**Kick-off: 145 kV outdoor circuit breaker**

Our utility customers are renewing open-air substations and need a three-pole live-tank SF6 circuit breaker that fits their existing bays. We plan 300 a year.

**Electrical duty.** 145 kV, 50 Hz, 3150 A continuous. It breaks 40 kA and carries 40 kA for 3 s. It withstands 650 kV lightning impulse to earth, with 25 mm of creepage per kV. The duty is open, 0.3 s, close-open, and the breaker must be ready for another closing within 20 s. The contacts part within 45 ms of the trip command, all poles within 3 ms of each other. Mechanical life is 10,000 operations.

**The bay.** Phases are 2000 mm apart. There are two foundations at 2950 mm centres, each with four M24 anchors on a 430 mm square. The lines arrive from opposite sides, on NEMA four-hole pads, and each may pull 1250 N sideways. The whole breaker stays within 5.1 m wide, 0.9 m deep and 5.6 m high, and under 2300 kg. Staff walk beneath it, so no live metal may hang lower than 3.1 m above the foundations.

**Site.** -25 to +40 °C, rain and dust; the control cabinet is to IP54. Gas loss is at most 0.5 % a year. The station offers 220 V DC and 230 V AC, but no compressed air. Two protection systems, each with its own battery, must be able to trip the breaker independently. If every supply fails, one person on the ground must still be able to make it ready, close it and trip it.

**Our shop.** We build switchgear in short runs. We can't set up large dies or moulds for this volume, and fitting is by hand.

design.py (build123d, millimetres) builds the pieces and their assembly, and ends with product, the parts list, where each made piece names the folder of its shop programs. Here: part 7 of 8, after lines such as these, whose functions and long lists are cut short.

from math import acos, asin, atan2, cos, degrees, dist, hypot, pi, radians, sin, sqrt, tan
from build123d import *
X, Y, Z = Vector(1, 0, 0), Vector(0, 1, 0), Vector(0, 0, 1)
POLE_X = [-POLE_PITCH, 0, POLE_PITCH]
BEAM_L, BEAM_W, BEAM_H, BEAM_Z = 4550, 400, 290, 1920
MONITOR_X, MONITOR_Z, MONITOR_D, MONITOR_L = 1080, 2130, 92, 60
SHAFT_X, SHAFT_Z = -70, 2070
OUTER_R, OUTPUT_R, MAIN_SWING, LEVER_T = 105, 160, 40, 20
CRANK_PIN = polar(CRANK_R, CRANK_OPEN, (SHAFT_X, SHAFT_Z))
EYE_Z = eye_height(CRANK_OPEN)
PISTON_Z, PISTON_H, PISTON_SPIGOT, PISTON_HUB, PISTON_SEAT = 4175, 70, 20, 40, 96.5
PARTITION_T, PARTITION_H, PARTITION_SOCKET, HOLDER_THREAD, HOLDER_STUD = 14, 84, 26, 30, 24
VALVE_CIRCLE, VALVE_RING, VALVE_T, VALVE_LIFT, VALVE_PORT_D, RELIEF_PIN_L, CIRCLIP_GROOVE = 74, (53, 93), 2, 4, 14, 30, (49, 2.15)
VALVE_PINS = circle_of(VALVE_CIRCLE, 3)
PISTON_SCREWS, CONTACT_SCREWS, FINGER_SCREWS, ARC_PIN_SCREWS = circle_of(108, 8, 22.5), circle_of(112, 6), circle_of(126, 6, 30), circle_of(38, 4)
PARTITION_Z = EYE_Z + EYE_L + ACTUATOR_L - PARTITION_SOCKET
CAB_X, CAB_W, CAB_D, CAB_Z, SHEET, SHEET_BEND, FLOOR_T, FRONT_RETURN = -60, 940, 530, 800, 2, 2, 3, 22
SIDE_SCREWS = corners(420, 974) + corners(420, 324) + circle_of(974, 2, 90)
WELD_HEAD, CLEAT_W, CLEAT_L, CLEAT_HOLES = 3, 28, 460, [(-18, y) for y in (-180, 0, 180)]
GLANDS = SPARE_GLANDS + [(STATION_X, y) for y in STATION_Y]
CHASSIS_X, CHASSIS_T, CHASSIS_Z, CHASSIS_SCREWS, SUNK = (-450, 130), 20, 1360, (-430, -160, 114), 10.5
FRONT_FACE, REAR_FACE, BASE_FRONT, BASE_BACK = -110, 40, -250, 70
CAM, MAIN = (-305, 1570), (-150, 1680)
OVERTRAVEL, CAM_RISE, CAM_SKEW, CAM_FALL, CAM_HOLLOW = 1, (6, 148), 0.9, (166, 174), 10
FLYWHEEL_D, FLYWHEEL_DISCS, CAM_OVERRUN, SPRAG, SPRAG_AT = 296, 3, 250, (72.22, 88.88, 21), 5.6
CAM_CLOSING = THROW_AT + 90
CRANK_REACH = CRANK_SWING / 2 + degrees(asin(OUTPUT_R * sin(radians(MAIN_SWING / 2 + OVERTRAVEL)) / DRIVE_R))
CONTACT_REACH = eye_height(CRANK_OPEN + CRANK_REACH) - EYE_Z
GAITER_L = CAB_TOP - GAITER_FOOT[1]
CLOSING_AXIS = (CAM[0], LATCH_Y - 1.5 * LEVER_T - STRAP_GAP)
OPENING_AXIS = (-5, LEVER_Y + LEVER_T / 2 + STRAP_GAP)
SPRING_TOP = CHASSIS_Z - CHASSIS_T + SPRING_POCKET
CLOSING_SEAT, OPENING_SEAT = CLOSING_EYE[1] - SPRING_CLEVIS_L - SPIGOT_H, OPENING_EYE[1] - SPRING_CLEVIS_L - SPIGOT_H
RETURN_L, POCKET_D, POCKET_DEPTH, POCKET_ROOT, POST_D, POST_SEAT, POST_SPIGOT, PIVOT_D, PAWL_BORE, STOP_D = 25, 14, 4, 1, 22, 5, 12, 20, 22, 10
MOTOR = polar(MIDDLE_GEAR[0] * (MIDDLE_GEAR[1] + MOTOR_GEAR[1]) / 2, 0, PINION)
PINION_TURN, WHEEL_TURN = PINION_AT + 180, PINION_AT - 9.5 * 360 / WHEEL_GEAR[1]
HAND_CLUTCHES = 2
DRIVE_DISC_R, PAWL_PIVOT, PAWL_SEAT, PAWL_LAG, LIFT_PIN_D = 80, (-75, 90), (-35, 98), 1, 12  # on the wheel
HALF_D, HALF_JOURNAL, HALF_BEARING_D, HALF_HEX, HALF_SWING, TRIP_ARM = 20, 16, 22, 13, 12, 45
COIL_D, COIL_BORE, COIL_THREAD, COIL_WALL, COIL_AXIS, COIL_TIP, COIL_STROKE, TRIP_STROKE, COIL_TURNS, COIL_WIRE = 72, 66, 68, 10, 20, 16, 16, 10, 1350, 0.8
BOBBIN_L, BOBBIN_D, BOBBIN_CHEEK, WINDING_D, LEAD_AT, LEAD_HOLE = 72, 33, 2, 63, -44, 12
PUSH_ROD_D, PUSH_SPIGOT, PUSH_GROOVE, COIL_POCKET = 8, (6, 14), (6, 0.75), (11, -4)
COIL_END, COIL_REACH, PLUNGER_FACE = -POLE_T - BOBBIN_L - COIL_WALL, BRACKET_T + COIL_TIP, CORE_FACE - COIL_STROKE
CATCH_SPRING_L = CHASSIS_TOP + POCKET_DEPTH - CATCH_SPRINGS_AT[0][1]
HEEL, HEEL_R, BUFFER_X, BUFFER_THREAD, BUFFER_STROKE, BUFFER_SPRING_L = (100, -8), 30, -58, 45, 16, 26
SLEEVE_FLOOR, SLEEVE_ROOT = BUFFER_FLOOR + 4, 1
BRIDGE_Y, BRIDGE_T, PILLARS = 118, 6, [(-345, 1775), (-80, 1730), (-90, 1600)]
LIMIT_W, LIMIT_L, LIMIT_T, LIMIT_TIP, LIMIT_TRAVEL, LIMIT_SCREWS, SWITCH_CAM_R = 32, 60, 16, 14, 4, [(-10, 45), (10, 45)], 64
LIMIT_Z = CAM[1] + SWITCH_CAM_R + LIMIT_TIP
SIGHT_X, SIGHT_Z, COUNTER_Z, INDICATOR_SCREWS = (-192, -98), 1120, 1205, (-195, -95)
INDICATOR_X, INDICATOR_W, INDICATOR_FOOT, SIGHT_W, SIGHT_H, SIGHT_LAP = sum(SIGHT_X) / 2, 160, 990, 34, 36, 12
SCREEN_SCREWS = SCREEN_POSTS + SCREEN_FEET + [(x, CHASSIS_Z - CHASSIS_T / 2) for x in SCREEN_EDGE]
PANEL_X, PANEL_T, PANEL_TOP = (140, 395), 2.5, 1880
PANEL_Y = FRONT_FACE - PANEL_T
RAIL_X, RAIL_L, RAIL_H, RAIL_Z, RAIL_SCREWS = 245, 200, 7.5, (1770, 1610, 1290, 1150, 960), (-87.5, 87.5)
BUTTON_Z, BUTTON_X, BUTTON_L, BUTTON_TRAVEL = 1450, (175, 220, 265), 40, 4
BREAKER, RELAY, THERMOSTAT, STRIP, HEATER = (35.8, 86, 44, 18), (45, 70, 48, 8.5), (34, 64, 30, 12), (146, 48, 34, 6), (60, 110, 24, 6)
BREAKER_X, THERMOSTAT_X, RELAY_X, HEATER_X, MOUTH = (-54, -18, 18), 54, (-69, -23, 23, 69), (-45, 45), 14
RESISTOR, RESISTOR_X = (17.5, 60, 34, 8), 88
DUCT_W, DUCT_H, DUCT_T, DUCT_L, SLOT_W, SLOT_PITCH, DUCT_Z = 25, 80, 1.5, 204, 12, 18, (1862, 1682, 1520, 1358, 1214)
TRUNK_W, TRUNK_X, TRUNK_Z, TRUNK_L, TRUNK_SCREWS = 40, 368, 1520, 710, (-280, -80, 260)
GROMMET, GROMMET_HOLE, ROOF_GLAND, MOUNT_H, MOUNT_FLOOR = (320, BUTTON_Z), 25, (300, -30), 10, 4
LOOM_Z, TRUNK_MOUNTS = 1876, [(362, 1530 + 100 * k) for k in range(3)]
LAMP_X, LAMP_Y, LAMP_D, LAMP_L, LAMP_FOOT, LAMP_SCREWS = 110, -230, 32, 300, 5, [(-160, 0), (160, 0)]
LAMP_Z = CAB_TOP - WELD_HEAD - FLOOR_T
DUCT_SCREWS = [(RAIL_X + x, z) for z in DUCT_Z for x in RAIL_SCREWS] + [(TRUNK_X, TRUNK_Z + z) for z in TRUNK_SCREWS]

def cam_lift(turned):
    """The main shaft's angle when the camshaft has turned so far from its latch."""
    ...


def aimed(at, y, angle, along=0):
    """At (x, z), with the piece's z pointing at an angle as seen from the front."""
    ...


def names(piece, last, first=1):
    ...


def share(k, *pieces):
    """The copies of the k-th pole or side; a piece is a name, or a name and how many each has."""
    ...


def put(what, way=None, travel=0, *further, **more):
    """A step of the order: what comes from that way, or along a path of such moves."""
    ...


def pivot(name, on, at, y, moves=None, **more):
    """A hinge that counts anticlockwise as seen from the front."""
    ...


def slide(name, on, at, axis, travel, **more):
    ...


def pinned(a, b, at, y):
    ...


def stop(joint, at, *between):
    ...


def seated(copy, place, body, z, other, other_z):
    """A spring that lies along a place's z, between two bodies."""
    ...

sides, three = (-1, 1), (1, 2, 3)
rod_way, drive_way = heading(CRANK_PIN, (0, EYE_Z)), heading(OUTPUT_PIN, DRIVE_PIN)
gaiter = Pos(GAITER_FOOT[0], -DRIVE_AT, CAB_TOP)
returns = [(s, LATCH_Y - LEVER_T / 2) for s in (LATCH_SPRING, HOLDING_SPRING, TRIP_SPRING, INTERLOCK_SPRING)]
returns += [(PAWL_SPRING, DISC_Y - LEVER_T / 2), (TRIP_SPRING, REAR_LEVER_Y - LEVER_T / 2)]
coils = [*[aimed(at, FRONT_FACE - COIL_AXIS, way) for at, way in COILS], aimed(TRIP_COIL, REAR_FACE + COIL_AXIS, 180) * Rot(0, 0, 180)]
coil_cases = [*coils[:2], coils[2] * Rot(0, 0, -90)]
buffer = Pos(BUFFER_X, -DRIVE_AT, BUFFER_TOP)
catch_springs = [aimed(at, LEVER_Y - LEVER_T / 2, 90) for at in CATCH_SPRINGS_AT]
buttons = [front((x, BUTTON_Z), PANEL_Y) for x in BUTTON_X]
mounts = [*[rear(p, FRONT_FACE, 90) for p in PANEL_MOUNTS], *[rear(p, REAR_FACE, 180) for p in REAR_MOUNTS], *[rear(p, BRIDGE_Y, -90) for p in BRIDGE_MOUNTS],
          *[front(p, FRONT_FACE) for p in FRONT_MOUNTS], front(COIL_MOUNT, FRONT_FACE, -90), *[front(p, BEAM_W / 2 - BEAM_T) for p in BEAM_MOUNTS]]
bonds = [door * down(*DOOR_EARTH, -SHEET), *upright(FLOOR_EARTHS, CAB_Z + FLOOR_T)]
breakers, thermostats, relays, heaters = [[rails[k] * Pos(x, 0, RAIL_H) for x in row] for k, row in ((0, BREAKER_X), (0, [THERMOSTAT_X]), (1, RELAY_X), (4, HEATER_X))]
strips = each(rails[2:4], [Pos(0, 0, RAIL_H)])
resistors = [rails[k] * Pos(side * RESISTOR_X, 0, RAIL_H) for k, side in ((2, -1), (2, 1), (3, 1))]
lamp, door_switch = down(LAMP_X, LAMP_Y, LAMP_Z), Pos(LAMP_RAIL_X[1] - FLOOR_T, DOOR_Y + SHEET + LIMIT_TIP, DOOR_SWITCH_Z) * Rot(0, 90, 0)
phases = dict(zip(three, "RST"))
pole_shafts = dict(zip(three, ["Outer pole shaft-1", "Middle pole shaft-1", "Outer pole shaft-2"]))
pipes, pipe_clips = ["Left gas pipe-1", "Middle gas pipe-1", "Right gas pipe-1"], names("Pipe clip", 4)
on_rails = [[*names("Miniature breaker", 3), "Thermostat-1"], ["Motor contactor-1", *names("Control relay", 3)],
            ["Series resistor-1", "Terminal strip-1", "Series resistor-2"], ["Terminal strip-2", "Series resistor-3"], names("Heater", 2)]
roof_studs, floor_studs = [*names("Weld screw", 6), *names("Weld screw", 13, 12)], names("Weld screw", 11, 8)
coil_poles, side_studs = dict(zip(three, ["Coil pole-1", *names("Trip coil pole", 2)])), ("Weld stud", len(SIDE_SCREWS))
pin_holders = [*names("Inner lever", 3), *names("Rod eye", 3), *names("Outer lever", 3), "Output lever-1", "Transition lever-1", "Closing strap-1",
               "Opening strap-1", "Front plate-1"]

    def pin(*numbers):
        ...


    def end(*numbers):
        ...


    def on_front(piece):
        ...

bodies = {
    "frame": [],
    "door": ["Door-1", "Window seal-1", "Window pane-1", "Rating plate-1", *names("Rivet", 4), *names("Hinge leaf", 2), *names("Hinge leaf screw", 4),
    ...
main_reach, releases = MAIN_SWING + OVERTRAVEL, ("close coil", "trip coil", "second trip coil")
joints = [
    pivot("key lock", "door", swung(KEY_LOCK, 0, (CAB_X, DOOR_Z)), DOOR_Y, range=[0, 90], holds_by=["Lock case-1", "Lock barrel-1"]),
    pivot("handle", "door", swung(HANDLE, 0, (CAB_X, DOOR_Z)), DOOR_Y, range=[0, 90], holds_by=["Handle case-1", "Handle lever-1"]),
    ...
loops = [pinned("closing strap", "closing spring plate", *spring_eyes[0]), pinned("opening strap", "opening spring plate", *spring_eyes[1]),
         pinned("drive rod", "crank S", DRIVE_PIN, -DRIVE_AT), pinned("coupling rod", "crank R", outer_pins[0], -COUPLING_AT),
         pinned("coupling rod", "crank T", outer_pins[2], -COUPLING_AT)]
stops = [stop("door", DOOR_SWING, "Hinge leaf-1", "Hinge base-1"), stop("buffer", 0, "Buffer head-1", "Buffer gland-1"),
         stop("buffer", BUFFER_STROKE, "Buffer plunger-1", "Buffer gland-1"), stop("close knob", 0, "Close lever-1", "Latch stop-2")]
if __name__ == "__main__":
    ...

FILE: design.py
    springs = [seated("Closing spring-1", Pos(*CLOSING_AXIS), "closing spring plate", CLOSING_SEAT, "frame", SPRING_TOP),
               seated("Opening spring-1", Pos(*OPENING_AXIS), "opening spring plate", OPENING_SEAT, "frame", SPRING_TOP),
               *[seated(f"Catch spring-{k}", place, "trip catch", 0, "frame", CATCH_SPRING_L) for k, place in enumerate(catch_springs, 1)],
               seated("Buffer spring-1", buffer, "buffer", SLEEVE_FLOOR + BUFFER_SPRING_L, "frame", SLEEVE_FLOOR),
               seated("Rod gaiter-1", gaiter, "drive rod", -GAITER_L, "frame", 0)]
    for k, (lever, ((seat, way), y)) in enumerate(zip(("closing latch", "holding pawl", "half shaft", "interlock", "drive pawl", "half shaft"), returns), 1):
        springs.append(seated(f"Return spring-{k}", aimed(seat, y, way), lever, 0, "charging wheel" if lever == "drive pawl" else "frame", RETURN_L))
    for k, (joint, place) in enumerate(zip(releases, coils), 1):
        springs.append(seated(f"Coil spring-{k}", place, joint, PLUNGER_FACE, "frame", COIL_POCKET[1]))
        stops += [stop(joint, 0, f"Push rod clip-{k}", coil_poles[k]), stop(joint, TRIP_STROKE if k > 1 else COIL_STROKE, f"Coil plunger-{k}", coil_poles[k])]

    # Welds are MAG fillets in the frame, TIG seams in the cabinet and the aluminium tubes, and projections under the weld screws
    joins = [
        *[[name, f"Leg-{k}", "weld"] for k in (1, 2) for name in share(k, "Foot plate", "Head plate", ("Gusset", 2))],
        *[[name, f"Foot plate-{k}", "weld"] for k in (1, 2) for name in share(k, ("Gusset", 2))],
        *[[name, "Beam-1", "weld"] for name in [*names("Leg saddle", 2), "Middle saddle-1", *names("End frame", 2), "Manifold hanger-1"]],
        *[[name, "Cabinet shell-1", "weld"] for name in ["Cabinet front-1", "Cabinet floor-1", *names("Roof cleat", 2), *share(1, side_studs), *share(2, side_studs)]],
        ["Cabinet floor-1", "Cabinet front-1", "weld"],
        *[[name, "Cabinet roof-1", "weld"] for name in [*roof_studs, "Roof upstand-1"]], ["Rod gaiter-1", "Cabinet roof-1", "glue"],
        *[[*share(k, "Side gasket", "Side cover"), "glue"] for k in (1, 2)],
        ["Door gasket-1", "Cabinet front-1", "glue"], ["Window seal-1", "Door-1", "glue"], ["Window pane-1", "Window seal-1", "glue"],
        *[[pipe, name, "solder"] for k, pipe in enumerate(pipes, 1) for name in share(k, ("Pipe nipple", 2))],
        *[[clip, pipe, "clamp"] for clip, pipe in zip(pipe_clips, pipes[:1] + pipes)],
        *[[f"Pin bush-{k}", holder, "press"] for k, holder in enumerate(pin_holders, 1)],
        *[[name, f"Spring plate-{k}", "press"] for k in (1, 2) for name in share(k, ("Guide bush", 2))],
        *[[name, "Front plate-1", "press"] for name in [*on_front("Pivot pin"), *names("Spring post", 4), *names("Latch stop", 2), "Catch axle-1", *names("Buffer dowel", 2)]],
        *[[name, plate, "press"] for k, plate in ((1, "Front plate-1"), (2, "Rear plate-1")) for name in share(k, "Hand bush", "Needle bearing", ("Chassis dowel", 4))],
        ["Spring post-6", "Rear plate-1", "press"], *[[name, "Hand pinion-1", "press"] for name in names("Roller clutch", HAND_CLUTCHES)],
        *[[name, "Top plate-1", "press"] for name in names("Spring guide", 2)],
        *[[name, "Charging wheel-1", "press"] for name in ["Pivot pin-3", "Spring post-5", "Wheel bush-1"]],
        ["Catch bush-1", "Trip catch-1", "press"], ["Crank pin-1", "Crank disc-1", "press"], ["Crank pin-2", "Main lever-1", "press"],
        ["Crank disc-1", "Camshaft-1", "press"], ["Strap bush-1", "Closing strap-1", "press"], ["Strap bush-2", "Opening strap-1", "press"],
        ["Counter-1", "Indicator plate-1", "press"], ["Sight pane-1", "Indicator plate-1", "glue"], ["Weld screw-7", "Door-1", "weld"],
        *[[name, "Cabinet floor-1", "weld"] for name in [*floor_studs, *names("Screen foot", 2)]],
        ["Roller pin-1", "Closing latch-1", "press"], ["Buffer head-1", "Buffer plunger-1", "press"],
        *[[*share(k, *pair), how] for k in three for *pair, how in (("Push rod", "Coil plunger", "press"), ("Coil winding", "Coil bobbin", "glue"))],
        *[[*share(k + 1, "Gland plug", "Cable gland"), "press"] for k in range(len(GLANDS))],
        *[[name, f"DIN rail-{k}", "clamp"] for k, row in enumerate(on_rails, 1) for name in row],
    ]

    def column_ends(kind, k):
        ends = [("Support", 2 * k - 1), ("Support", 2 * k)] if kind == "Support" else [("Chamber", k), ("Head", k)]
        return [share(n, f"{name} flange", f"{name} cement") for name, n in ends]

    def pole_steps(k):
        def one(*kinds):
            return share(k, *kinds)

        def lower(kind, count=1):
            return share(2 * k - 1, (kind, count))

        def upper(kind, count=1):
            return share(2 * k, (kind, count))

        def group(name, *steps):
            return {"group": f"{name} {phases[k]}", "steps": list(steps)}

        def built(name):
            return f"@{name} {phases[k]}"

        def column(kind):
            (foot, foot_cement), (head, head_cement) = column_ends(kind, k)
            dowels = [put(lower("Flange dowel", 2), -Z, 20), put(upper("Flange dowel", 2), Z, 20)] if kind == "Chamber" else []
            return group(kind, put(one(f"{kind} porcelain")), put(foot, -Z, 130), put(foot_cement, in_place="poured"),
                         put(head, Z, 130), put(head_cement, in_place="poured"), *dowels)

        def lock(name):
            return put(one(f"{name} set screw"), -X, 110)

        def from_both_sides(ring, way, travel):
            half = len(ring) // 2
            return [put(ring[:half], way, travel), put(ring[half:], way, travel)]

        def bolted(row, kind, way):
            return [*from_both_sides(share(3 * k - 3 + row, ("Flange washer", 12)), way, 10), *from_both_sides(one((kind, 12)), way, 90)]

        levers = [put("Lever spacer-1", -Y, 70), put("Transition lever-1", -Y, 40), put("Pin bush-11", -Y, 40)] if k == 2 else []
        fittings = [["Blanking plug-1", "Gas coupling-1"], names("Gas coupling", 3, 2), ["Gas coupling-6", "Blanking plug-2"]][k - 1]
        return group(
            "pole",
            put(one("Crank housing")), put(one("Pole bearing outer ring", "Pole bearing inner ring"), Y, 260), put(pole_shafts[k], Y, 360),
            put(one("Shaft seal"), -Y, 160), put(one("Seal gland"), -Y, 150), put(one(("Gland screw", 4)), -Y, 150),
            put(one("Inner lever"), Y, 220), put(one("Pin bush"), Y, 220),
            group("insulating rod", put(one("Insulating rod")), put(lower("Rod fork"), -rod_axis, 80), put(upper("Rod fork"), rod_axis, 80), put(one(("Rod pin", 2)), Y, 50)),
            put(built("insulating rod"), Z, 250), put(one("Clevis pin"), Y, 240), put(one("Pin clip"), -X, 22, Z, 230),
            put(one("Support washer"), Y, 200),
            group("cover", put(one("Housing cover")), put(one("Cover bearing outer ring", "Cover bearing inner ring"), -Y, 30)),
            put(one("Cover seal", "Cover dowel"), Y, 140), put(built("cover"), Y, 200), put(one(("Cover bolt", 8)), Y, 160),
            put(share(k + (k == 3), ("Port seal", 2)), Y, 130), put(fittings, Y, 130),
            put(one("Outer lever"), -Y, 130), put(f"Pin bush-{6 + k}", -Y, 130), *levers, put(one("End washer"), -Y, 110), put(one("End bolt"), -Y, 130),
            put(lower("Support seal"), Z, 1745), column("Support"), put(built("Support"), Z, 1745), *bolted(1, "Base flange bolt", Z),
            group(
                "moving side",
                put(one("Support foot")), put(one("Support tube"), Z, 20), put(one("Lower terminal"), -Z, 20),
                put(lower("Carrier screw", 8), Z, 480), put(upper("Support seal"), -Z, 20),
                group("piston", put(one("Piston")), put(lower("Rod bush"), -Z, 30), put(upper("Rod bush"), Z, 30),
                      put(one(("Contact band", 2), "Guide ring"), in_place="wound"), put(lower("Check valve plate"), Z, 20), put(lower("Valve pin", 3), Z, 30),
                      put(one("Relief valve plate"), -Z, 50), put(one("Valve circlip"), -Z, 50), put(one(("Relief spring", 3)), -Z, 50), put(one(("Relief pin", 3)), -Z, 60)),
                put(built("piston"), Z, 80), put(one(("Piston screw", len(PISTON_SCREWS))), Z, 80),
                group("puffer", put(one("Cylinder head")), put(one("Puffer cylinder"), -Z, 30),
                      group("actuating rod", put(one("Partition")), put(upper("Check valve plate"), Z, 120), put(upper("Valve pin", 3), Z, 130),
                            put(one("Actuating rod"), -Z, 30), lock("Partition"), put(one("Rod eye"), -Z, 60), lock("Rod"), put(f"Pin bush-{3 + k}", Y, 90)),
                      put(built("actuating rod"), -Z, 350),
                      group("tulip", put(one("Tulip holder")), put(one("Arcing tulip"), Z, 20)), put(built("tulip"), Z, 40), lock("Holder"),
                      put(one("Auxiliary nozzle"), Z, 110), put(one("Main nozzle"), Z, 120), put(one("Moving contact"), Z, 220),
                      put(one(("Contact screw", len(CONTACT_SCREWS))), Z, 200)),
                put(built("puffer"), Z, 400)),
            put(built("moving side"), Z, 240), put(f"Clevis pin-{3 + k}", -Y, 300), put(f"Pin clip-{3 + k}", -X, 16, Y, 430),
            put(lower("Chamber seal"), Z, 860), column("Chamber"), put(built("Chamber"), Z, 860), *bolted(2, "Middle flange bolt", -Z),
            group(
                "fixed side",
                put(one("Carrier flange")), put(one("Carrier tube"), -Z, 20), put(one("Contact seat"), -Z, 20),
                group("arcing pin", put(one("Arcing pin")), put(one("Arcing tip"), -Z, 20)), put(built("arcing pin"), -Z, 150),
                put(one(("Arcing pin screw", len(ARC_PIN_SCREWS))), -Z, 200), put(one("Finger ring"), -Z, 120),
                put(one(("Finger ring screw", len(FINGER_SCREWS))), -Z, 130), put(one("Garter spring"), in_place="opened"),
                put(one("Contact shield"), -Z, 120), lock("Shield"), put(one("Adsorbent cartridge"), Z, 330), put(one("Upper terminal"), Z, 20),
                *from_both_sides(upper("Carrier screw", 8), -Z, 40), put(upper("Chamber seal"), -Z, 670),
                put(one("Disc seal"), Z, 20), put(one("Rupture disc"), Z, 20), put(one("Disc guard"), Z, 20), put(one(("Guard screw", 6)), Z, 60)),
            put(built("fixed side"), Z, 670), *bolted(3, "Top flange bolt", Z))

    seats = [(kind, k, plate, axle) for kind, axle in (("Cam", "Camshaft-1"), ("Main", "Main shaft-1"), ("Small", "Pinion shaft-1"))
             for k, plate in enumerate(("Front plate-1", "Rear plate-1"), 1)]
    rod_axis, drive_axis = [aimed((0, 0), 0, way, 1).position for way in (rod_way, drive_way)]

    for k, (phase, x) in enumerate(zip("RST", POLE_X), 1):
        crank, rod, contact = f"crank {phase}", f"insulating rod {phase}", f"contact {phase}"
        bodies[crank] = [pole_shafts[k], *share(k, "Inner lever", "Outer lever", "Pin bush", "Support washer", "Pole bearing inner ring", "Cover bearing inner ring"),
                         f"Pin bush-{6 + k}", *end(k), *(["Lever spacer-1", "Transition lever-1", "Pin bush-11"] if k == 2 else [])]
        bodies[rod] = [*share(k, "Insulating rod", ("Rod fork", 2), ("Rod pin", 2)), *pin(k, 3 + k)]
        bodies[contact] = [*share(k, "Rod eye", "Actuating rod", "Partition", "Puffer cylinder", "Cylinder head", "Tulip holder", "Arcing tulip",
                                  "Auxiliary nozzle", "Main nozzle", "Moving contact", ("Contact screw", len(CONTACT_SCREWS))),
                           f"Pin bush-{3 + k}", *share(2 * k, ("Valve pin", 3)), *[f"{name} set screw-{k}" for name in ("Rod", "Partition", "Holder")]]
        bodies[f"refill valve {phase}"] = [f"Check valve plate-{2 * k - 1}"]
        bodies[f"transfer valve {phase}"] = [f"Check valve plate-{2 * k}"]
        bodies[f"relief valve {phase}"] = [f"Relief valve plate-{k}"]
        joints += [pivot(crank, "frame", (x + SHAFT_X, SHAFT_Z), 0, range=[0, CRANK_REACH]), pivot(rod, crank, (x + CRANK_PIN[0], CRANK_PIN[1]), 0),
                   slide(contact, "frame", (x, 0, PISTON_Z), Z, [0, CONTACT_REACH]),
                   slide(f"refill valve {phase}", "frame", (x, 0, PISTON_Z + PISTON_H), Z, [0, VALVE_LIFT], holds_by="load"),
                   slide(f"transfer valve {phase}", contact, (x, 0, PARTITION_Z + PARTITION_T), Z, [0, VALVE_LIFT], holds_by="load"),
                   slide(f"relief valve {phase}", "frame", (x, 0, PISTON_Z), -Z, [0, VALVE_LIFT], holds_by="load")]
        loops.append(pinned(rod, contact, (x, EYE_Z), 0))
        stops.append(stop(f"relief valve {phase}", VALVE_LIFT, *share(k, "Relief valve plate", "Valve circlip")))
        springs += [seated(name, Pos(x + u, v, PISTON_Z), f"relief valve {phase}", -VALVE_T, "frame", -RELIEF_PIN_L)
                    for name, (u, v) in zip(share(k, ("Relief spring", 3)), VALVE_PINS)]
        joins += [*[[name, f"Insulating rod-{k}", "glue"] for name in share(k, ("Rod fork", 2))], *[[name, f"Piston-{k}", "press"] for name in share(k, ("Rod bush", 2))],
                  [*share(k, "Arcing tulip", "Tulip holder"), "braze"], [*share(k, "Arcing tip", "Arcing pin"), "braze"],
                  [*share(k, "Cover dowel", "Crank housing"), "press"], *[[*share(n, "Rod pin", "Rod fork"), "press"] for n in (2 * k - 1, 2 * k)]]
        joins += [[*share(k, *pair), "weld"] for pair in (("Support tube", "Support foot"), ("Carrier tube", "Carrier flange"), ("Carrier tube", "Contact seat"),
                                                          ("Cylinder head", "Puffer cylinder"))]
        joins += [[ring, other, "glue"] for kind in ("Support", "Chamber") for flange, ring in column_ends(kind, k) for other in (flange, f"{kind} porcelain-{k}")]
        joins += [[name, f"{kind} flange-{k}", "press"] for kind, n in (("Chamber", 2 * k - 1), ("Head", 2 * k)) for name in share(n, ("Flange dowel", 2))]
        seats += [("Pole", k, f"Crank housing-{k}", pole_shafts[k]), ("Cover", k, f"Housing cover-{k}", pole_shafts[k])]

    def rings(kind, k):
        return share(k, f"{kind} bearing outer ring", f"{kind} bearing inner ring")

    def in_turn(way, travel, *what):
        return [put(step, way, travel) for step in what]

    def group(name, first, *steps):
        return {"group": name, "steps": [put(first), *steps]}

    joins += [[ring, seat, "press"] for kind, k, *both in seats for ring, seat in zip(rings(kind, k), both)]
    coil_units = [group(f"coil {k}", f"Coil bobbin-{k}", put(f"Coil winding-{k}", in_place="wound"), *in_turn(out, 40, coil_poles[k], f"Coil bracket-{k}"),
                        group(f"plunger {k}", f"Coil plunger-{k}", put(f"Push rod-{k}", out, 20)),
                        *in_turn(-out, 110, *share(k, "Coil case", "Coil spring"), f"@plunger {k}"), put(f"Push rod clip-{k}", side, 40))
                  for k, out, side in ((1, X, -Y), (2, -X, -Y), (3, -X, Y))]
    mechanism = group(
        "mechanism", "Front plate-1",
        put([*names("Spring post", 4), *names("Latch stop", 2), *names("Buffer dowel", 2)], -Y, 30),
        put(["Catch axle-1", "Pin bush-14", "Needle bearing-1", "Hand bush-1"], Y, 30), put("Close axle-1", Y, 60),
        *in_turn(Y, 160, rings("Cam", 1), rings("Main", 1), rings("Small", 1), "Camshaft-1"),
        group("main shaft", "Main lever-1", put("Crank pin-2", -Y, 60), put(["Roller stud-1", "Cam roller-1"], Y, 80), *in_turn(-Y, 40, "Stud spacer-1", "Roller nut-1"),
              put("Main shaft-1", Y, 160), put("Shaft spacer-1", -Y, 110),
              group("opening strap", "Opening strap-1", put(["Strap bush-2", "Pin bush-13"], -Y, 30)), *in_turn(Y, 200, "@opening strap", *end(8))),
        *in_turn(Y, 360, "@main shaft", "Closing cam-1", "Backstop hub-1", "Sprag cage-1"),
        group("trip latch", "Trip catch-1", put("Catch bush-1", Y, 30), put("Half shaft-1", -X, 40)), *in_turn(Y, 340, "@trip latch", "Catch sleeve-1"),
        group("pinion shaft", "Pinion shaft-1", put("Middle gear-1", Y, 100)), group("hand pinion", "Hand pinion-1", put("Roller clutch-1", Y, 40), put("Roller clutch-2", -Y, 40)),
        *in_turn(Y, 430, "@pinion shaft", "Hand shaft-1", "@hand pinion"),
        group("rear plate", "Rear plate-1", put("Spring post-6", Y, 30),
              *in_turn(-Y, 60, rings("Cam", 2), rings("Main", 2), rings("Small", 2), ["Needle bearing-2", "Hand bush-2"], "Backstop ring-1", names("Backstop screw", 8))),
        put("@rear plate", Y, 200), put(names("Chassis dowel", 8)[::2], Z, 20), put(names("Chassis dowel", 8)[1::2], -Z, 20),
        put(names("Catch spring", 2), Z, 100), put("Top plate-1", Z, 30), put([*names("Chassis screw", 6), *names("Spring guide", 2)], Z, 70),
        group("charging wheel", "Charging wheel-1", put("Wheel bush-1", -Y, 50), *in_turn(Y, 70, "Spring post-5", "Pivot spacer-3", "Drive pawl-1", "Pivot pin-3", "Return spring-5")),
        *in_turn(Y, 130, "Charging pinion-1", *end(6), "@charging wheel", "Drive disc-1", "Flywheel spacer-1", names("Pillar", 3)),
        *coil_units, *in_turn(Y, 170, "Trip lever-2", "Large washer-1", "Small end bolt-1", "Return spring-6", "@coil 3", names("Coil screw", 6, 5)),
        group("motor", ["Motor case-1", "Motor shaft-1"], *in_turn(-Y, 40, "Motor pinion-1", "Large washer-2", "Small end bolt-2")),
        put("@motor", Y, 180), put(names("Motor bolt", 4)[::2], Y, 30, Z, 20, X, 400), put(names("Motor bolt", 4)[1::2], Y, 30, -Z, 20, X, 400),
        group("bridge", "Bridge-1", put("Lifting pin-1", -Y, 30), *in_turn(Y, 50, "Lifting pin nut-1", ["Limit switch case-1", "Limit switch plunger-1"], names("Limit switch screw", 2))),
        *in_turn(Y, 160, "@bridge", names("Bridge screw", 3), ["Auxiliary switch case-1", "Auxiliary switch rotor-1"], names("Auxiliary switch screw", 4),
                 "Switch cam-1", *names("Flywheel disc", FLYWHEEL_DISCS), *end(5)),
        group("crank", "Crank disc-1", put("Crank pin-1", Y, 60)),
        group("closing strap", "Closing strap-1", put(["Strap bush-1", "Pin bush-12"], Y, 30)),
        put("Crank key-1", X, 10, -Y, 130), put("@crank", -Y, 130),
        group("closing latch", "Closing latch-1", put("Latch roller-1", -X, 30), put("Roller pin-1", -Y, 30)),
        *in_turn(-Y, 170, ["Ratchet-1", "Interlock cam-1"], [*on_front("Pivot spacer"), "Close spacer-1"], "@closing latch",
                 ["Holding pawl-1", "Trip lever-1", "Close lever-1", "Closing interlock-1"], on_front("Pivot pin"),
                 ["Trip spindle-1", "Close spindle-1"], names("Return spring", 4), "@closing strap", *end(7)),
        *in_turn(-Z, 400, "Base plate-1", names("Chassis screw", 12, 7)),
        put("Ratchet screw-1", aimed((0, 0), 0, PINION_TURN + 90, 1).position, 14, -Y, 130),
        group("buffer piston", "Buffer gland-1", put(["Buffer rod seal-1", "Buffer gland seal-1"], in_place="opened"),
              *in_turn(-Z, 60, "Buffer plunger-1", "Buffer valve-1", "Large washer-3", "Buffer valve screw-1"), put("Buffer head-1", Z, 20)),
        group("buffer", "Buffer block-1", *in_turn(Z, 120, "Buffer case-1", "Buffer sleeve-1", "Buffer spring-1", "@buffer piston"), put("Buffer nut-1", -Z, 60)),
        *in_turn(-Y, 180, "@coil 1", "@coil 2", names("Coil screw", 4), "@buffer", names("Buffer screw", 4),
                 "Output lever-1", "Pin bush-10", *end(4)),
        put(names("Spring clevis", 2), -Z, 140), put(names("Clevis pin", 13, 12), -Y, 60), put(names("Pin clip", 13, 12), -X, 20, Y, 60),
        *[group(f"spring plate {k}", f"Spring plate-{k}", put(share(k, ("Guide bush", 2)), Z, 30)) for k in (1, 2)],
        *in_turn(-Z, 560, ["Closing spring-1", "Opening spring-1"], "@spring plate 1", "@spring plate 2", names("Wedge washer", 2), names("Draw nut", 2),
                 names("Guide rod", 4), ["Charged flag-1", "Position flag-1"], names("Flag screw", 4)),
        put(names("Split pin", 2), -Y, 260), *in_turn(-Z, 60, "Guide tie-1", names("Tie bolt", 4)),
        *in_turn(-Y, 60, "Indicator plate-1", names("Indicator screw", 2), ["Counter-1", "Sight pane-1"]),
        group("drive rod", "Drive rod-1", *in_turn(-drive_axis, 70, "Lock nut-5", "Clevis-3"), put("Rod gaiter-1", drive_axis, 220),
              *in_turn(drive_axis, 70, "Lock nut-6", "Clevis-4")),
        put("@drive rod", Z, 340), put("Clevis pin-10", -Y, 160), put("Pin clip-10", -X, 20, Z, 40),
        group("controls", "Control panel-1", *in_turn(-Y, 60, names("DIN rail", 5), names("Rail screw", 10), ["Selector-1", "Selector knob-1"],
                                                      ["Close button-1", "Close button cap-1"], ["Trip button-1", "Trip button cap-1"]),
              put(names("Ring nut", 3), Y, 60), *[put(name, X, 260) for row in on_rails for name in row],
              *in_turn(-Y, 90, [*names("Duct", 5), "Trunk-1"], names("Duct screw", len(DUCT_SCREWS)), "Grommet-1", names("Tie mount", 21, 20), names("Short mount screw", 6, 5)),
              *in_turn(Y, 50, names("Tie mount", 4), names("Short mount screw", 4))),
        *in_turn(-Y, 220, "@controls", names("Panel screw", 3), names("Tie mount", 15, 12), names("Mount screw", 11, 8)),
        *in_turn(Y, 190, names("Tie mount", 11, 5), names("Mount screw", 7)))
    cabinet = group(
        "cabinet", "Cabinet floor-1",
        *in_turn(Z, 100, [*floor_studs, *names("Screen foot", 2)], names("Earth lock washer", len(bonds), 2), names("Bonding nut", len(bonds), 2)),
        put("Cabinet shell-1", Y, 540), put("Cabinet front-1", -Y, 40), put(share(1, side_studs), -X, 20), put(share(2, side_studs), X, 20),
        *in_turn(-Z, 40, names("Cable gland", len(GLANDS)), names("Gland plug", len(GLANDS))), put(names("Gland nut", len(GLANDS)), Z, 1130),
        put(names("Roof cleat", 2), Z, 50), put("Cabinet earth bolt-1", X, 110, Z, 1130), *in_turn(-X, 80, "Earth washer-9", "Earth nut-9"),
        mechanism, put("@mechanism", Z, 12, -X, 18, Z, 1130), put(names("Panel foot screw", 2), -Z, 70), put(names("Cabinet nut", 8, 7), Z, 120, X, 300),
        group("roof", "Cabinet roof-1", put(["Roof upstand-1", "Cable gland-6"], Z, 30), put([*roof_studs, "Gland nut-6"], -Z, 40)),
        group("lamp", "Lamp rail-1", *in_turn(-Z, 50, "Cabinet lamp-1", names("Lamp screw", 2)),
              *in_turn(-X, 30, ["Door switch case-1", "Door switch plunger-1"], names("Limit switch screw", 4, 3))),
        put("@roof", Z, 170), put("@lamp", -Z, 70, -Y, 100), put(names("Cabinet nut", 10, 9), -Z, 45, -X, 30, -Z, 25, -Y, 100),
        put(names("Cabinet nut", 3), -Z, 130, -X, 40), put("Cabinet nut-4", -Z, 22, -Y, 30, -Z, 150, -X, 100, -Y, 100), put(names("Cabinet nut", 6, 5), -Z, 130, X, 40))
    door_leaf = group(
        "door", "Door-1",
        *in_turn(-Y, 60, "Window seal-1", "Rating plate-1", names("Rivet", 4), ["Handle case-1", "Handle lever-1"], ["Lock case-1", "Lock barrel-1"]),
        *in_turn(Y, 60, "Weld screw-7", "Earth lock washer-1", "Bonding nut-1", "Window pane-1", [*names("Handle screw", 2), "Ring nut-4"],
                 names("Lock tongue", 2), names("Tongue screw", 2)),
        *[put(share(k, "Hinge base", "Hinge leaf"), X, 30) for k in (1, 2)], put(names("Hinge leaf screw", 4), -X, 15, Y, 40))
    order = [
        put(names("Foot plate", 2)), put(names("Leg", 2), Z, 30), put(names("Gusset", 4), Z, 1900), put(names("Head plate", 2), Z, 30),
        *[step for k, out in ((1, -X), (2, X)) for step in (*in_turn(out, 260, share(k, ("Earth washer", 4)), share(k, ("Earth bolt", 4))), put(share(k, ("Earth nut", 4)), -out, 400))],
        group("beam", "Beam-1", put([*names("Leg saddle", 2), "Middle saddle-1", "Manifold hanger-1"], -Z, 300), put("End frame-1", -X, 30), put("End frame-2", X, 30),
              put(names("Eye bolt", 4), Z, 40), *in_turn(-Z, 30, names("Frame washer", 12, 9), names("Frame nut", 12, 9)),
              *[put(row, -Y, 150, -Z, 220) for row in (names("Tie mount", 19, 16), names("Mount screw", 15, 12))]),
        put("@beam", Z, 50), put(names("Leg bolt", 8), Z, 60, X, 300, -Z, 250, -Y, 400), *in_turn(-Z, 40, names("Frame washer", 8), names("Frame nut", 8)),
        group("coupling rods", "Double clevis-1", *in_turn(-X, 70, "Lock nut-3", "Coupling rod-1", "Lock nut-1", "Clevis-1"),
              *in_turn(X, 70, "Lock nut-4", "Coupling rod-2", "Lock nut-2", "Clevis-2")), put("@coupling rods", -X, BEAM_L),
        put(names("Hanger seal", 4), -Z, 20), cabinet, put("@cabinet", -Z, 150, -Y, 600),
        put(names("Hanger bolt", 2), Z, 45, -X, 400), put(names("Hanger bolt", 4, 3), Z, 45, X, 600),
        *[step for k in three for step in (pole_steps(k), put(f"@pole {phases[k]}", Z, 380))],
        *[put(share(k, ("Pole bolt", 4))[row::2], -Z, 75, inward, 32, *((X, 800) if k == 2 else ())) for k in three for row, inward in enumerate((Y, -Y))],
        *in_turn(Z, 60, names("Pole washer", 12), names("Pole nut", 12)),
        put(names("Clevis pin", 9, 7), -Y, 54, Z, 60, -Y, 300), put("Clevis pin-11", -Y, 300), put([*names("Pin clip", 9, 7), "Pin clip-11"], -X, 20),
        group("manifold", "Manifold-1", *in_turn(X, 20, "Plug seal-1", "Manifold plug-1"), *in_turn(-Z, 20, "Port seal-9", "Filling valve-1"),
              *in_turn(Y, 20, names("Port seal", 6, 5), names("Gas coupling", 5, 4))),
        put("@manifold", -Z, 300, Y, 420), *in_turn(-Y, 60, names("Manifold screw", 2)),
        *in_turn(-Y, 460, "Port seal-11", "Monitor stem-1", "Port seal-12", "Test valve-1", "Port seal-10", "Density monitor-1"),
        *[step for k, way in ((2, -X), (1, -X), (3, X)) for step in (
            group(f"pipe {k}", pipes[k - 1], *in_turn(-Y, 30, share(k, ("Union nut", 2)), share(k, ("Pipe nipple", 2))), put(share(k, ("Nipple seal", 2)), in_place="opened")),
            put(f"@pipe {k}", Y, 16, Z, 45, -Y, 16, way, BEAM_L))],
        put(pipe_clips, -Z, 25), put(names("Pipe clip screw", 4), Y, 260),
        put(["Red phase cover-1", "Green phase cover-1", "Yellow phase cover-1"], -Y, 200), put(names("Phase cover screw", 12), -Y, 200),
        *[step for k, out in ((1, -X), (2, X)) for step in in_turn(out, 30, f"End cover-{k}", share(k, ("End cover screw", 4)))],
        *in_turn(-Z, 30, [*names("Outer bottom cover", 2), "Left bottom cover-1", "Right bottom cover-1"], names("Bottom cover screw", 24)),
        *[put(lids, -Y, 10, -Z, 70, -X, 60, -Y, 130) for lids in (names("Duct lid", 5), "Trunk lid-1")],
        *in_turn(-Y, 260, names("Screen post", 3), "Guard screen-1", names("Large washer", 3 + len(SCREEN_SCREWS), 4), names("Screen screw", len(SCREEN_SCREWS)),
                 ["Blind grommet-1", "Trip knob-1", "Close knob-1"]),
        put("Door gasket-1", -Y, 130), door_leaf, put("@door", X, 20, -Y, 140), put(names("Hinge base screw", 4), Y, 40, -X, 100),
        *[step for k, out in ((1, -X), (2, X)) for step in (
            group(f"side cover {k}", f"Side cover-{k}", put(f"Side gasket-{k}", -out, 50), put(f"Breather-{k}", out, 30), put(f"Breather nut-{k}", -out, 50)),
            *in_turn(out, 150, f"@side cover {k}", share(k, ("Side cover screw", len(SIDE_SCREWS)))))],
    ]

    # The station's supplies and commands end on the upper terminal strip; its protection and the contacts for signals are on the lower one.
    # Control, 220 V DC 5.5 A, breaker Q1: selector S1, buttons S2 and S3, anti-pumping relay K1, lockout relay K2, closing coil Y1, trip coil Y2,
    #   counter P1, auxiliary switch BG, spring limit switch BW, density monitor BD. The protection trips on its terminals 1 and 2, past the selector.
    # Second trip coil Y3, 220 V DC 5.5 A, from the back-up protection with its own battery and fuse: command on terminal 3, minus on 4, plus on 5.
    #   That battery also feeds its lockout relay K3, through the monitor's second lockout contact. R1 to R3 lie in series with Y1 to Y3.
    # On K1, K2 and K3 alike, pole 1 is the coil, poles 2 to 4 are normally closed, and pole 5 is normally open.
    # Motor, 220 V DC 4.4 A, breaker Q2: contactor KM, worked by BW.  Heating, 230 V AC 0.5 A, breaker Q3: heater E1, E2 by thermostat BT,
    #   and lamp EL by door switch SD. Each heater's body has an earth stud of its own.
    ends, holds, runs = {}, {}, []

    def spot(point):
        return [round(v, 1) for v in point]

    def terminal(name, on, at, out, row, pitch, by="ferrule"):
        ends[name] = {"on": on, "by": by, "at": spot(at), "out": list(out), "row": list(row), "pitch": pitch}

    def rail_terminal(name, on, place, sizes, side, x=0, by="ferrule"):
        terminal(name, on, (place * Pos(x, side * sizes[1] / 2, sizes[2] - MOUTH)).position, side * Z, X, sizes[3], by)

    def along_ties(first, last, length):
        return [step for k in range(first, last + 1) for step in (length, f"tie {k}")][1:]

    def earth_ring(k, out):
        return {"on": f"Weld screw-{7 + k}", "by": "ring M8", "at": spot((bonds[k] * Pos(0, 0, WELD_HEAD)).position), "out": list(out), "row": spot(bonds[k].z_axis.direction)}

    for suffix, side in (("a", 1), ("b", -1)):
        for k, place in enumerate(breakers, 1):
            rail_terminal(f"Q{k}{suffix}", f"Miniature breaker-{k}", place, BREAKER, side)
        for name, on, place in zip(("KM", "K1", "K2", "K3"), on_rails[1], relays):
            rail_terminal(name + suffix, on, place, RELAY, side)
    rail_terminal("BT", "Thermostat-1", thermostats[0], THERMOSTAT, -1)
    for name, k, middle in (("dc", 1, -9), ("ac", 1, 0), ("remote", 1, 9), ("protection", 2, -8.5), ("position", 2, 0), ("alarm", 2, 9)):
        rail_terminal(name, f"Terminal strip-{k}", strips[k - 1], STRIP, 1, middle * STRIP[3])
    for k, place in enumerate(resistors, 1):
        rail_terminal(f"R{k}", f"Series resistor-{k}", place, RESISTOR, 1)
    for k, place in enumerate(heaters, 1):
        rail_terminal(f"E{k}", f"Heater-{k}", place, HEATER, 1, by="lead")
    for k, (case, out) in enumerate(zip(coil_cases, (-Y, -Y, Z)), 1):
        terminal(f"Y{k}", f"Coil winding-{k}", (case * Pos(0, -WINDING_D / 2, LEAD_AT)).position, out, X, 3.4, "solder")
    for k, (on, place) in enumerate(zip(("Selector-1", "Close button-1", "Trip button-1"), buttons), 1):
        terminal(f"S{k}", on, (place * Pos(0, 0, -BUTTON_L)).position, Y, Z, 6)
    terminal("P1", "Counter-1", (INDICATOR_X, BASE_FRONT + 38, COUNTER_Z), Y, Z, 4, "lead")
    terminal("M1", "Motor case-1", (MOTOR[0] + 220, REAR_FACE + 115, MOTOR[1] + 80), Z, X, 8)
    terminal("BG", "Auxiliary switch case-1", (MAIN[0], BRIDGE_Y + 56, MAIN[1] + 32), Z, Y, 6.5)
    terminal("BW", "Limit switch case-1", (CAM[0], BRIDGE_Y + LIMIT_T / 2, LIMIT_Z + LIMIT_L), Z, X, 6)
    terminal("SD", "Door switch case-1", (door_switch * Pos(-LIMIT_W / 2, LIMIT_L - 8, -LIMIT_T / 2)).position, Z, X, 6)
    terminal("EL", "Cabinet lamp-1", (RAIL_X, LAMP_Y + LAMP_D / 2, LAMP_Z - LAMP_D / 2 - 2), Y, X, 6)
    terminal("BD", "Density monitor-1", (MONITOR_X - 32, MONITOR_L - BEAM_W / 2, MONITOR_Z), Y, Z, 5)
    earth_ends = {name: earth_ring(k, X) for k, name in enumerate(("PE", "PE1", "PE2"), 2)}
    ends.update(earth_ends)

    # In each duct the wires leave by the slot that faces their terminals
    duct_y, below = PANEL_Y - DUCT_H / 2, "foot"
    served = ["SD Q3a EL Q2a Q1a", "K3a BT Q3b+K2a Q2b+K1a Q1b KMa", "K3b K2b K1b KMb", "R2 remote ac dc R1", "R3 alarm position protection"]
    over_lid = {name: [[ends[name]["at"][0], y, ends["EL"]["at"][2]] for y in depths] for name, depths in (("SD", (duct_y, ends["SD"]["at"][1])), ("EL", (duct_y,)))}
    for z, k, row in sorted([*zip(DUCT_Z, range(1, 6), served), (GROMMET[1] + 25, 6, "")]):  # the loom leaves at trunk 6
        way = [below, 0, [TRUNK_X, duct_y, z]]
        if k > 1:
            holds[f"trunk {k}"] = {"at": way[2], "along": [0, 0, 1]}
            runs.append({"via": [below, 0, f"trunk {k}"], "in": "Trunk-1"})
            below, way = f"trunk {k}", [f"trunk {k}", 0]
        for slot in row.split():
            at = [RAIL_X + SLOT_PITCH * round((ends[slot.split("+")[0]]["at"][0] - RAIL_X) / SLOT_PITCH), duct_y, z]
            if slot in ("Q1a", "KMa", "KMb", "R1"):
                runs.append({"via": [*way, at, slot], "dressed": True})
                continue
            holds[f"slot {slot}"] = {"at": at, "along": [-1, 0, 0]}
            runs.append({"via": [*way, f"slot {slot}"], "in": "Trunk-1" if way[2:] or slot in ("R2", "R3") else f"Duct-{k}"})
            way = [f"slot {slot}", 0]
            for name in slot.split("+"):
                mouth = [[at[0], duct_y, z - ends[name]["out"][2] * (DUCT_W / 2 + 2)]] if name[:2] in ("K1", "K2") else []
                runs.append({"via": [*way, *over_lid.get(name, mouth), name], "dressed": True})

    holds["foot"] = {"at": [TRUNK_X, duct_y, TRUNK_Z - TRUNK_L / 2 - 10], "along": [0, 0, -1]}
    holds["heat"] = {"at": [RAIL_X + 58, duct_y, RAIL_Z[4] + 120], "along": [-1, 0, 0]}
    holds["buttons"] = {"at": [BUTTON_X[2] + 25, -35, BUTTON_Z], "along": [-1, 0, 0]}
    holds["panel"] = {"by": "Grommet-1", "at": [GROMMET[0], PANEL_Y + PANEL_T / 2, GROMMET[1]], "along": [0, 1, 0]}
    holds["roof"] = {"by": "Cable gland-6", "at": [*ROOF_GLAND, BEAM_Z + 12], "along": [0, 0, 1]}
    for k, (place, loom) in enumerate(zip(mounts, (19, 18, 17, 9, 16, 16, 16, 12, 9, 15, 9, 9, 7, 7, 7, 13, 13, 13, 13)), 1):
        holds[f"tie {k}"] = {"tie": f"Tie mount-{k}", "at": spot((place * Pos(0, 0, MOUNT_H + loom / 2)).position), "along": spot(place.x_axis.direction)}
    round_chassis = [[CHASSIS_X[0] - 25, y, LOOM_Z] for y in (REAR_FACE, FRONT_FACE)]
    runs += [["foot", 110, "heat", 140, "E1"], ["heat", 75, "E2"], ["tie 1", 148, "buttons", 145, "S1"], ["buttons", 95, "S2"], ["buttons", 50, "S3"],
             *[["foot", length, [TRUNK_X + 10, ring["at"][1] - 10, CAB_Z + 90], name] for length, (name, ring) in zip((410, 400, 395), earth_ends.items())]]
    runs += [{"via": via, "cover": "braid"} for via in (
        ["trunk 6", 90, "panel", 118, *along_ties(1, 3, 102), 395, *along_ties(5, 9, 121)], ["tie 9", 335, *round_chassis, *along_ties(12, 14, 92)],
        ["tie 3", 128, "tie 4", 135, "roof"], ["tie 7", 140, "tie 10", 120, "BG"], ["tie 8", 135, "tie 11", 102, "BW"])]
    runs += [{"via": ["tie 2", 400, "M1"], "cover": "sleeve"}, {"via": ["tie 7", 78, "Y3"], "cover": "sleeve"},
             {"via": ["tie 12", 100, "tie 15", 145, [-340, -185, 1770], "Y1"], "cover": "sleeve"}, {"via": ["tie 14", 140, [-198, -185, 1830], "Y2"], "cover": "sleeve"},
             {"via": ["slot protection", 381, [100, duct_y, DUCT_Z[4]], [INDICATOR_X + 40, -165, COUNTER_Z], "P1"], "cover": "sleeve"},
             {"via": ["roof", 355, *along_ties(16, 19, 138), 440, "BD"], "cover": "conduit 10"}]

    # The mechanism with its panel, and the lamp rail, are wired on the bench
    for name, end_or_tie in (ends | holds).items():
        if name not in ("BD", *earth_ends, *along_ties(16, 19, 0)) and {"on", "tie"} & set(end_or_tie):
            end_or_tie["after"] = "Limit switch screw-4" if name in over_lid else "Mount screw-7"

    # Each net is a chain of terminals
    circuits = [("grey", 5.5, {"DC+": "dc.1 Q1a.1", "DC-": "dc.2 Q1a.2", "C+": "protection.1 Q1b.1 S1.1 BG.7", "C-": "Y1.2 BG.4 Q1b.2 K1b.1 K2b.1 remote.4 P1.2",
                               "LOCAL": "S1.2 S2.1 S3.1", "REMOTE": "S1.3 remote.1", "CLOSE": "S2.2 K1a.5 remote.2 K1a.3 BG.5",
                               "CLOSE1": "K1b.3 R1.1", "CLOSE2": "R1.2 K2a.2", "CLOSE3": "K2b.2 BW.1", "CLOSE4": "BW.2 BG.1", "CLOSE5": "BG.2 Y1.1",
                               "TRIP": "S3.2 remote.3 K2a.3 protection.2", "TRIP1": "K2b.3 R2.1", "TRIP2": "R2.2 Y2.1", "TRIP3": "Y2.2 BG.3",
                               "BACKUP": "protection.3 K3a.2", "BACKUP1": "K3b.2 R3.1", "BACKUP2": "R3.2 Y3.1", "BACKUP3": "Y3.2 BG.13",
                               "BACKUP-": "BG.14 protection.4 K3b.1"}),
                ("grey", 0.1, {"PUMP": "BG.6 K1b.5 K1a.1", "COUNT": "BG.8 P1.1", "C+": "BG.7 BD.1", "LOCKOUT1": "BD.2 K2a.1",
                               "BACKUP+": "protection.5 BD.5", "LOCKOUT2": "BD.6 K3a.1"}),
                ("orange", 1, {"ALARM1": "BD.3 alarm.1", "ALARM2": "BD.4 alarm.2", "LOCKED1": "K3a.5 K2a.5 alarm.3", "LOCKED2": "K3b.5 K2b.5 alarm.4",
                               "CHARGED1": "KMa.5 alarm.5", "CHARGED2": "KMb.5 alarm.6", **{f"POSITION{k}": f"BG.{8 + k} position.{k}" for k in range(1, 5)}}),
                ("black", 4.4, {"MS+": "dc.3 Q2a.1", "MS-": "dc.4 Q2a.2", "M+": "Q2b.1 KMa.2 BW.3", "M-": "Q2b.2 KMa.3 KMb.1", "RUN": "BW.4 KMa.1",
                                "MOTOR+": "KMb.2 M1.1", "MOTOR-": "KMb.3 M1.2"}),
                ("brown", 0.5, {"L": "ac.1 Q3a.1", "L1": "SD.1 ac.4 Q3b.1 BT.1 E1.1", "L2": "BT.2 E2.1", "LIGHT": "SD.2 EL.1"}),
                ("blue", 0.5, {"N": "ac.2 Q3a.2", "N1": "E1.2 Q3b.2 EL.2 E2.2"}),
                *[("green-yellow", 0, {"PE": chain}) for chain in ("M1.3 ac.3 PE.1", "E1.3 PE1.1", "E2.3 PE2.1")]]
    wires = [[net, a, b, f"{0.75 if 'BD' in a + b else 1.5} mm2 {colour}", amps]
             for colour, amps, nets in circuits for net, chain in nets.items() for a, b in zip(chain.split(), chain.split()[1:])]
    harnesses = [{"name": "Controls", "after": "Density monitor-1", "ends": ends, "holds": holds, "runs": runs, "wires": wires},
                 {"name": "Door bond", "after": "Tongue screw-1", "ends": {"door": earth_ring(0, -Z), "floor": earth_ring(1, X)},
                  "runs": [["door", 330, "floor"]], "wires": [["PE", "door.1", "floor.1", "4 mm2 green-yellow flex"]]}]

    cam_steps, cam_lag = [CAM_RISE[0] + (CAM_RISE[1] - CAM_RISE[0]) * k / 9 for k in range(1, 10)], CAM_RISE[0] / 2
    dead_centre = CAM_CLOSING + 180
    duty = [(0.3, {"key lock": 90, "handle": 90}), (0.9, {"door": 110}), (0.2, {"close button": BUTTON_TRAVEL, "close coil": COIL_STROKE}),
            *[(0.1, {"camshaft": angle - cam_lag, "main shaft": cam_lift(angle)}) for angle in cam_steps],
            (0.1, {"camshaft": sum(CAM_FALL) / 2, "close button": 0, "close coil": 0, "half shaft": HALF_SWING}),
            (0.1, {"camshaft": CAM_CLOSING, "main shaft": MAIN_SWING}), (0.3, {"camshaft": CAM_OVERRUN}), (1, {"charging wheel": CAM_OVERRUN - PAWL_LAG}),
            (0.8, {"charging wheel": dead_centre - PAWL_LAG, "camshaft": dead_centre}), (0.1, {"camshaft": 360}), (0.1, {"charging wheel": 360}),
            (0.3, {"trip button": BUTTON_TRAVEL, "trip coil": TRIP_STROKE, "half shaft": 0}), (0.7, {"main shaft": 0}), (0.2, {"trip button": 0, "trip coil": 0})]

    product = {
        "name": "Outdoor live-tank SF6 circuit breaker, 145 kV",
        "yearly": 300,
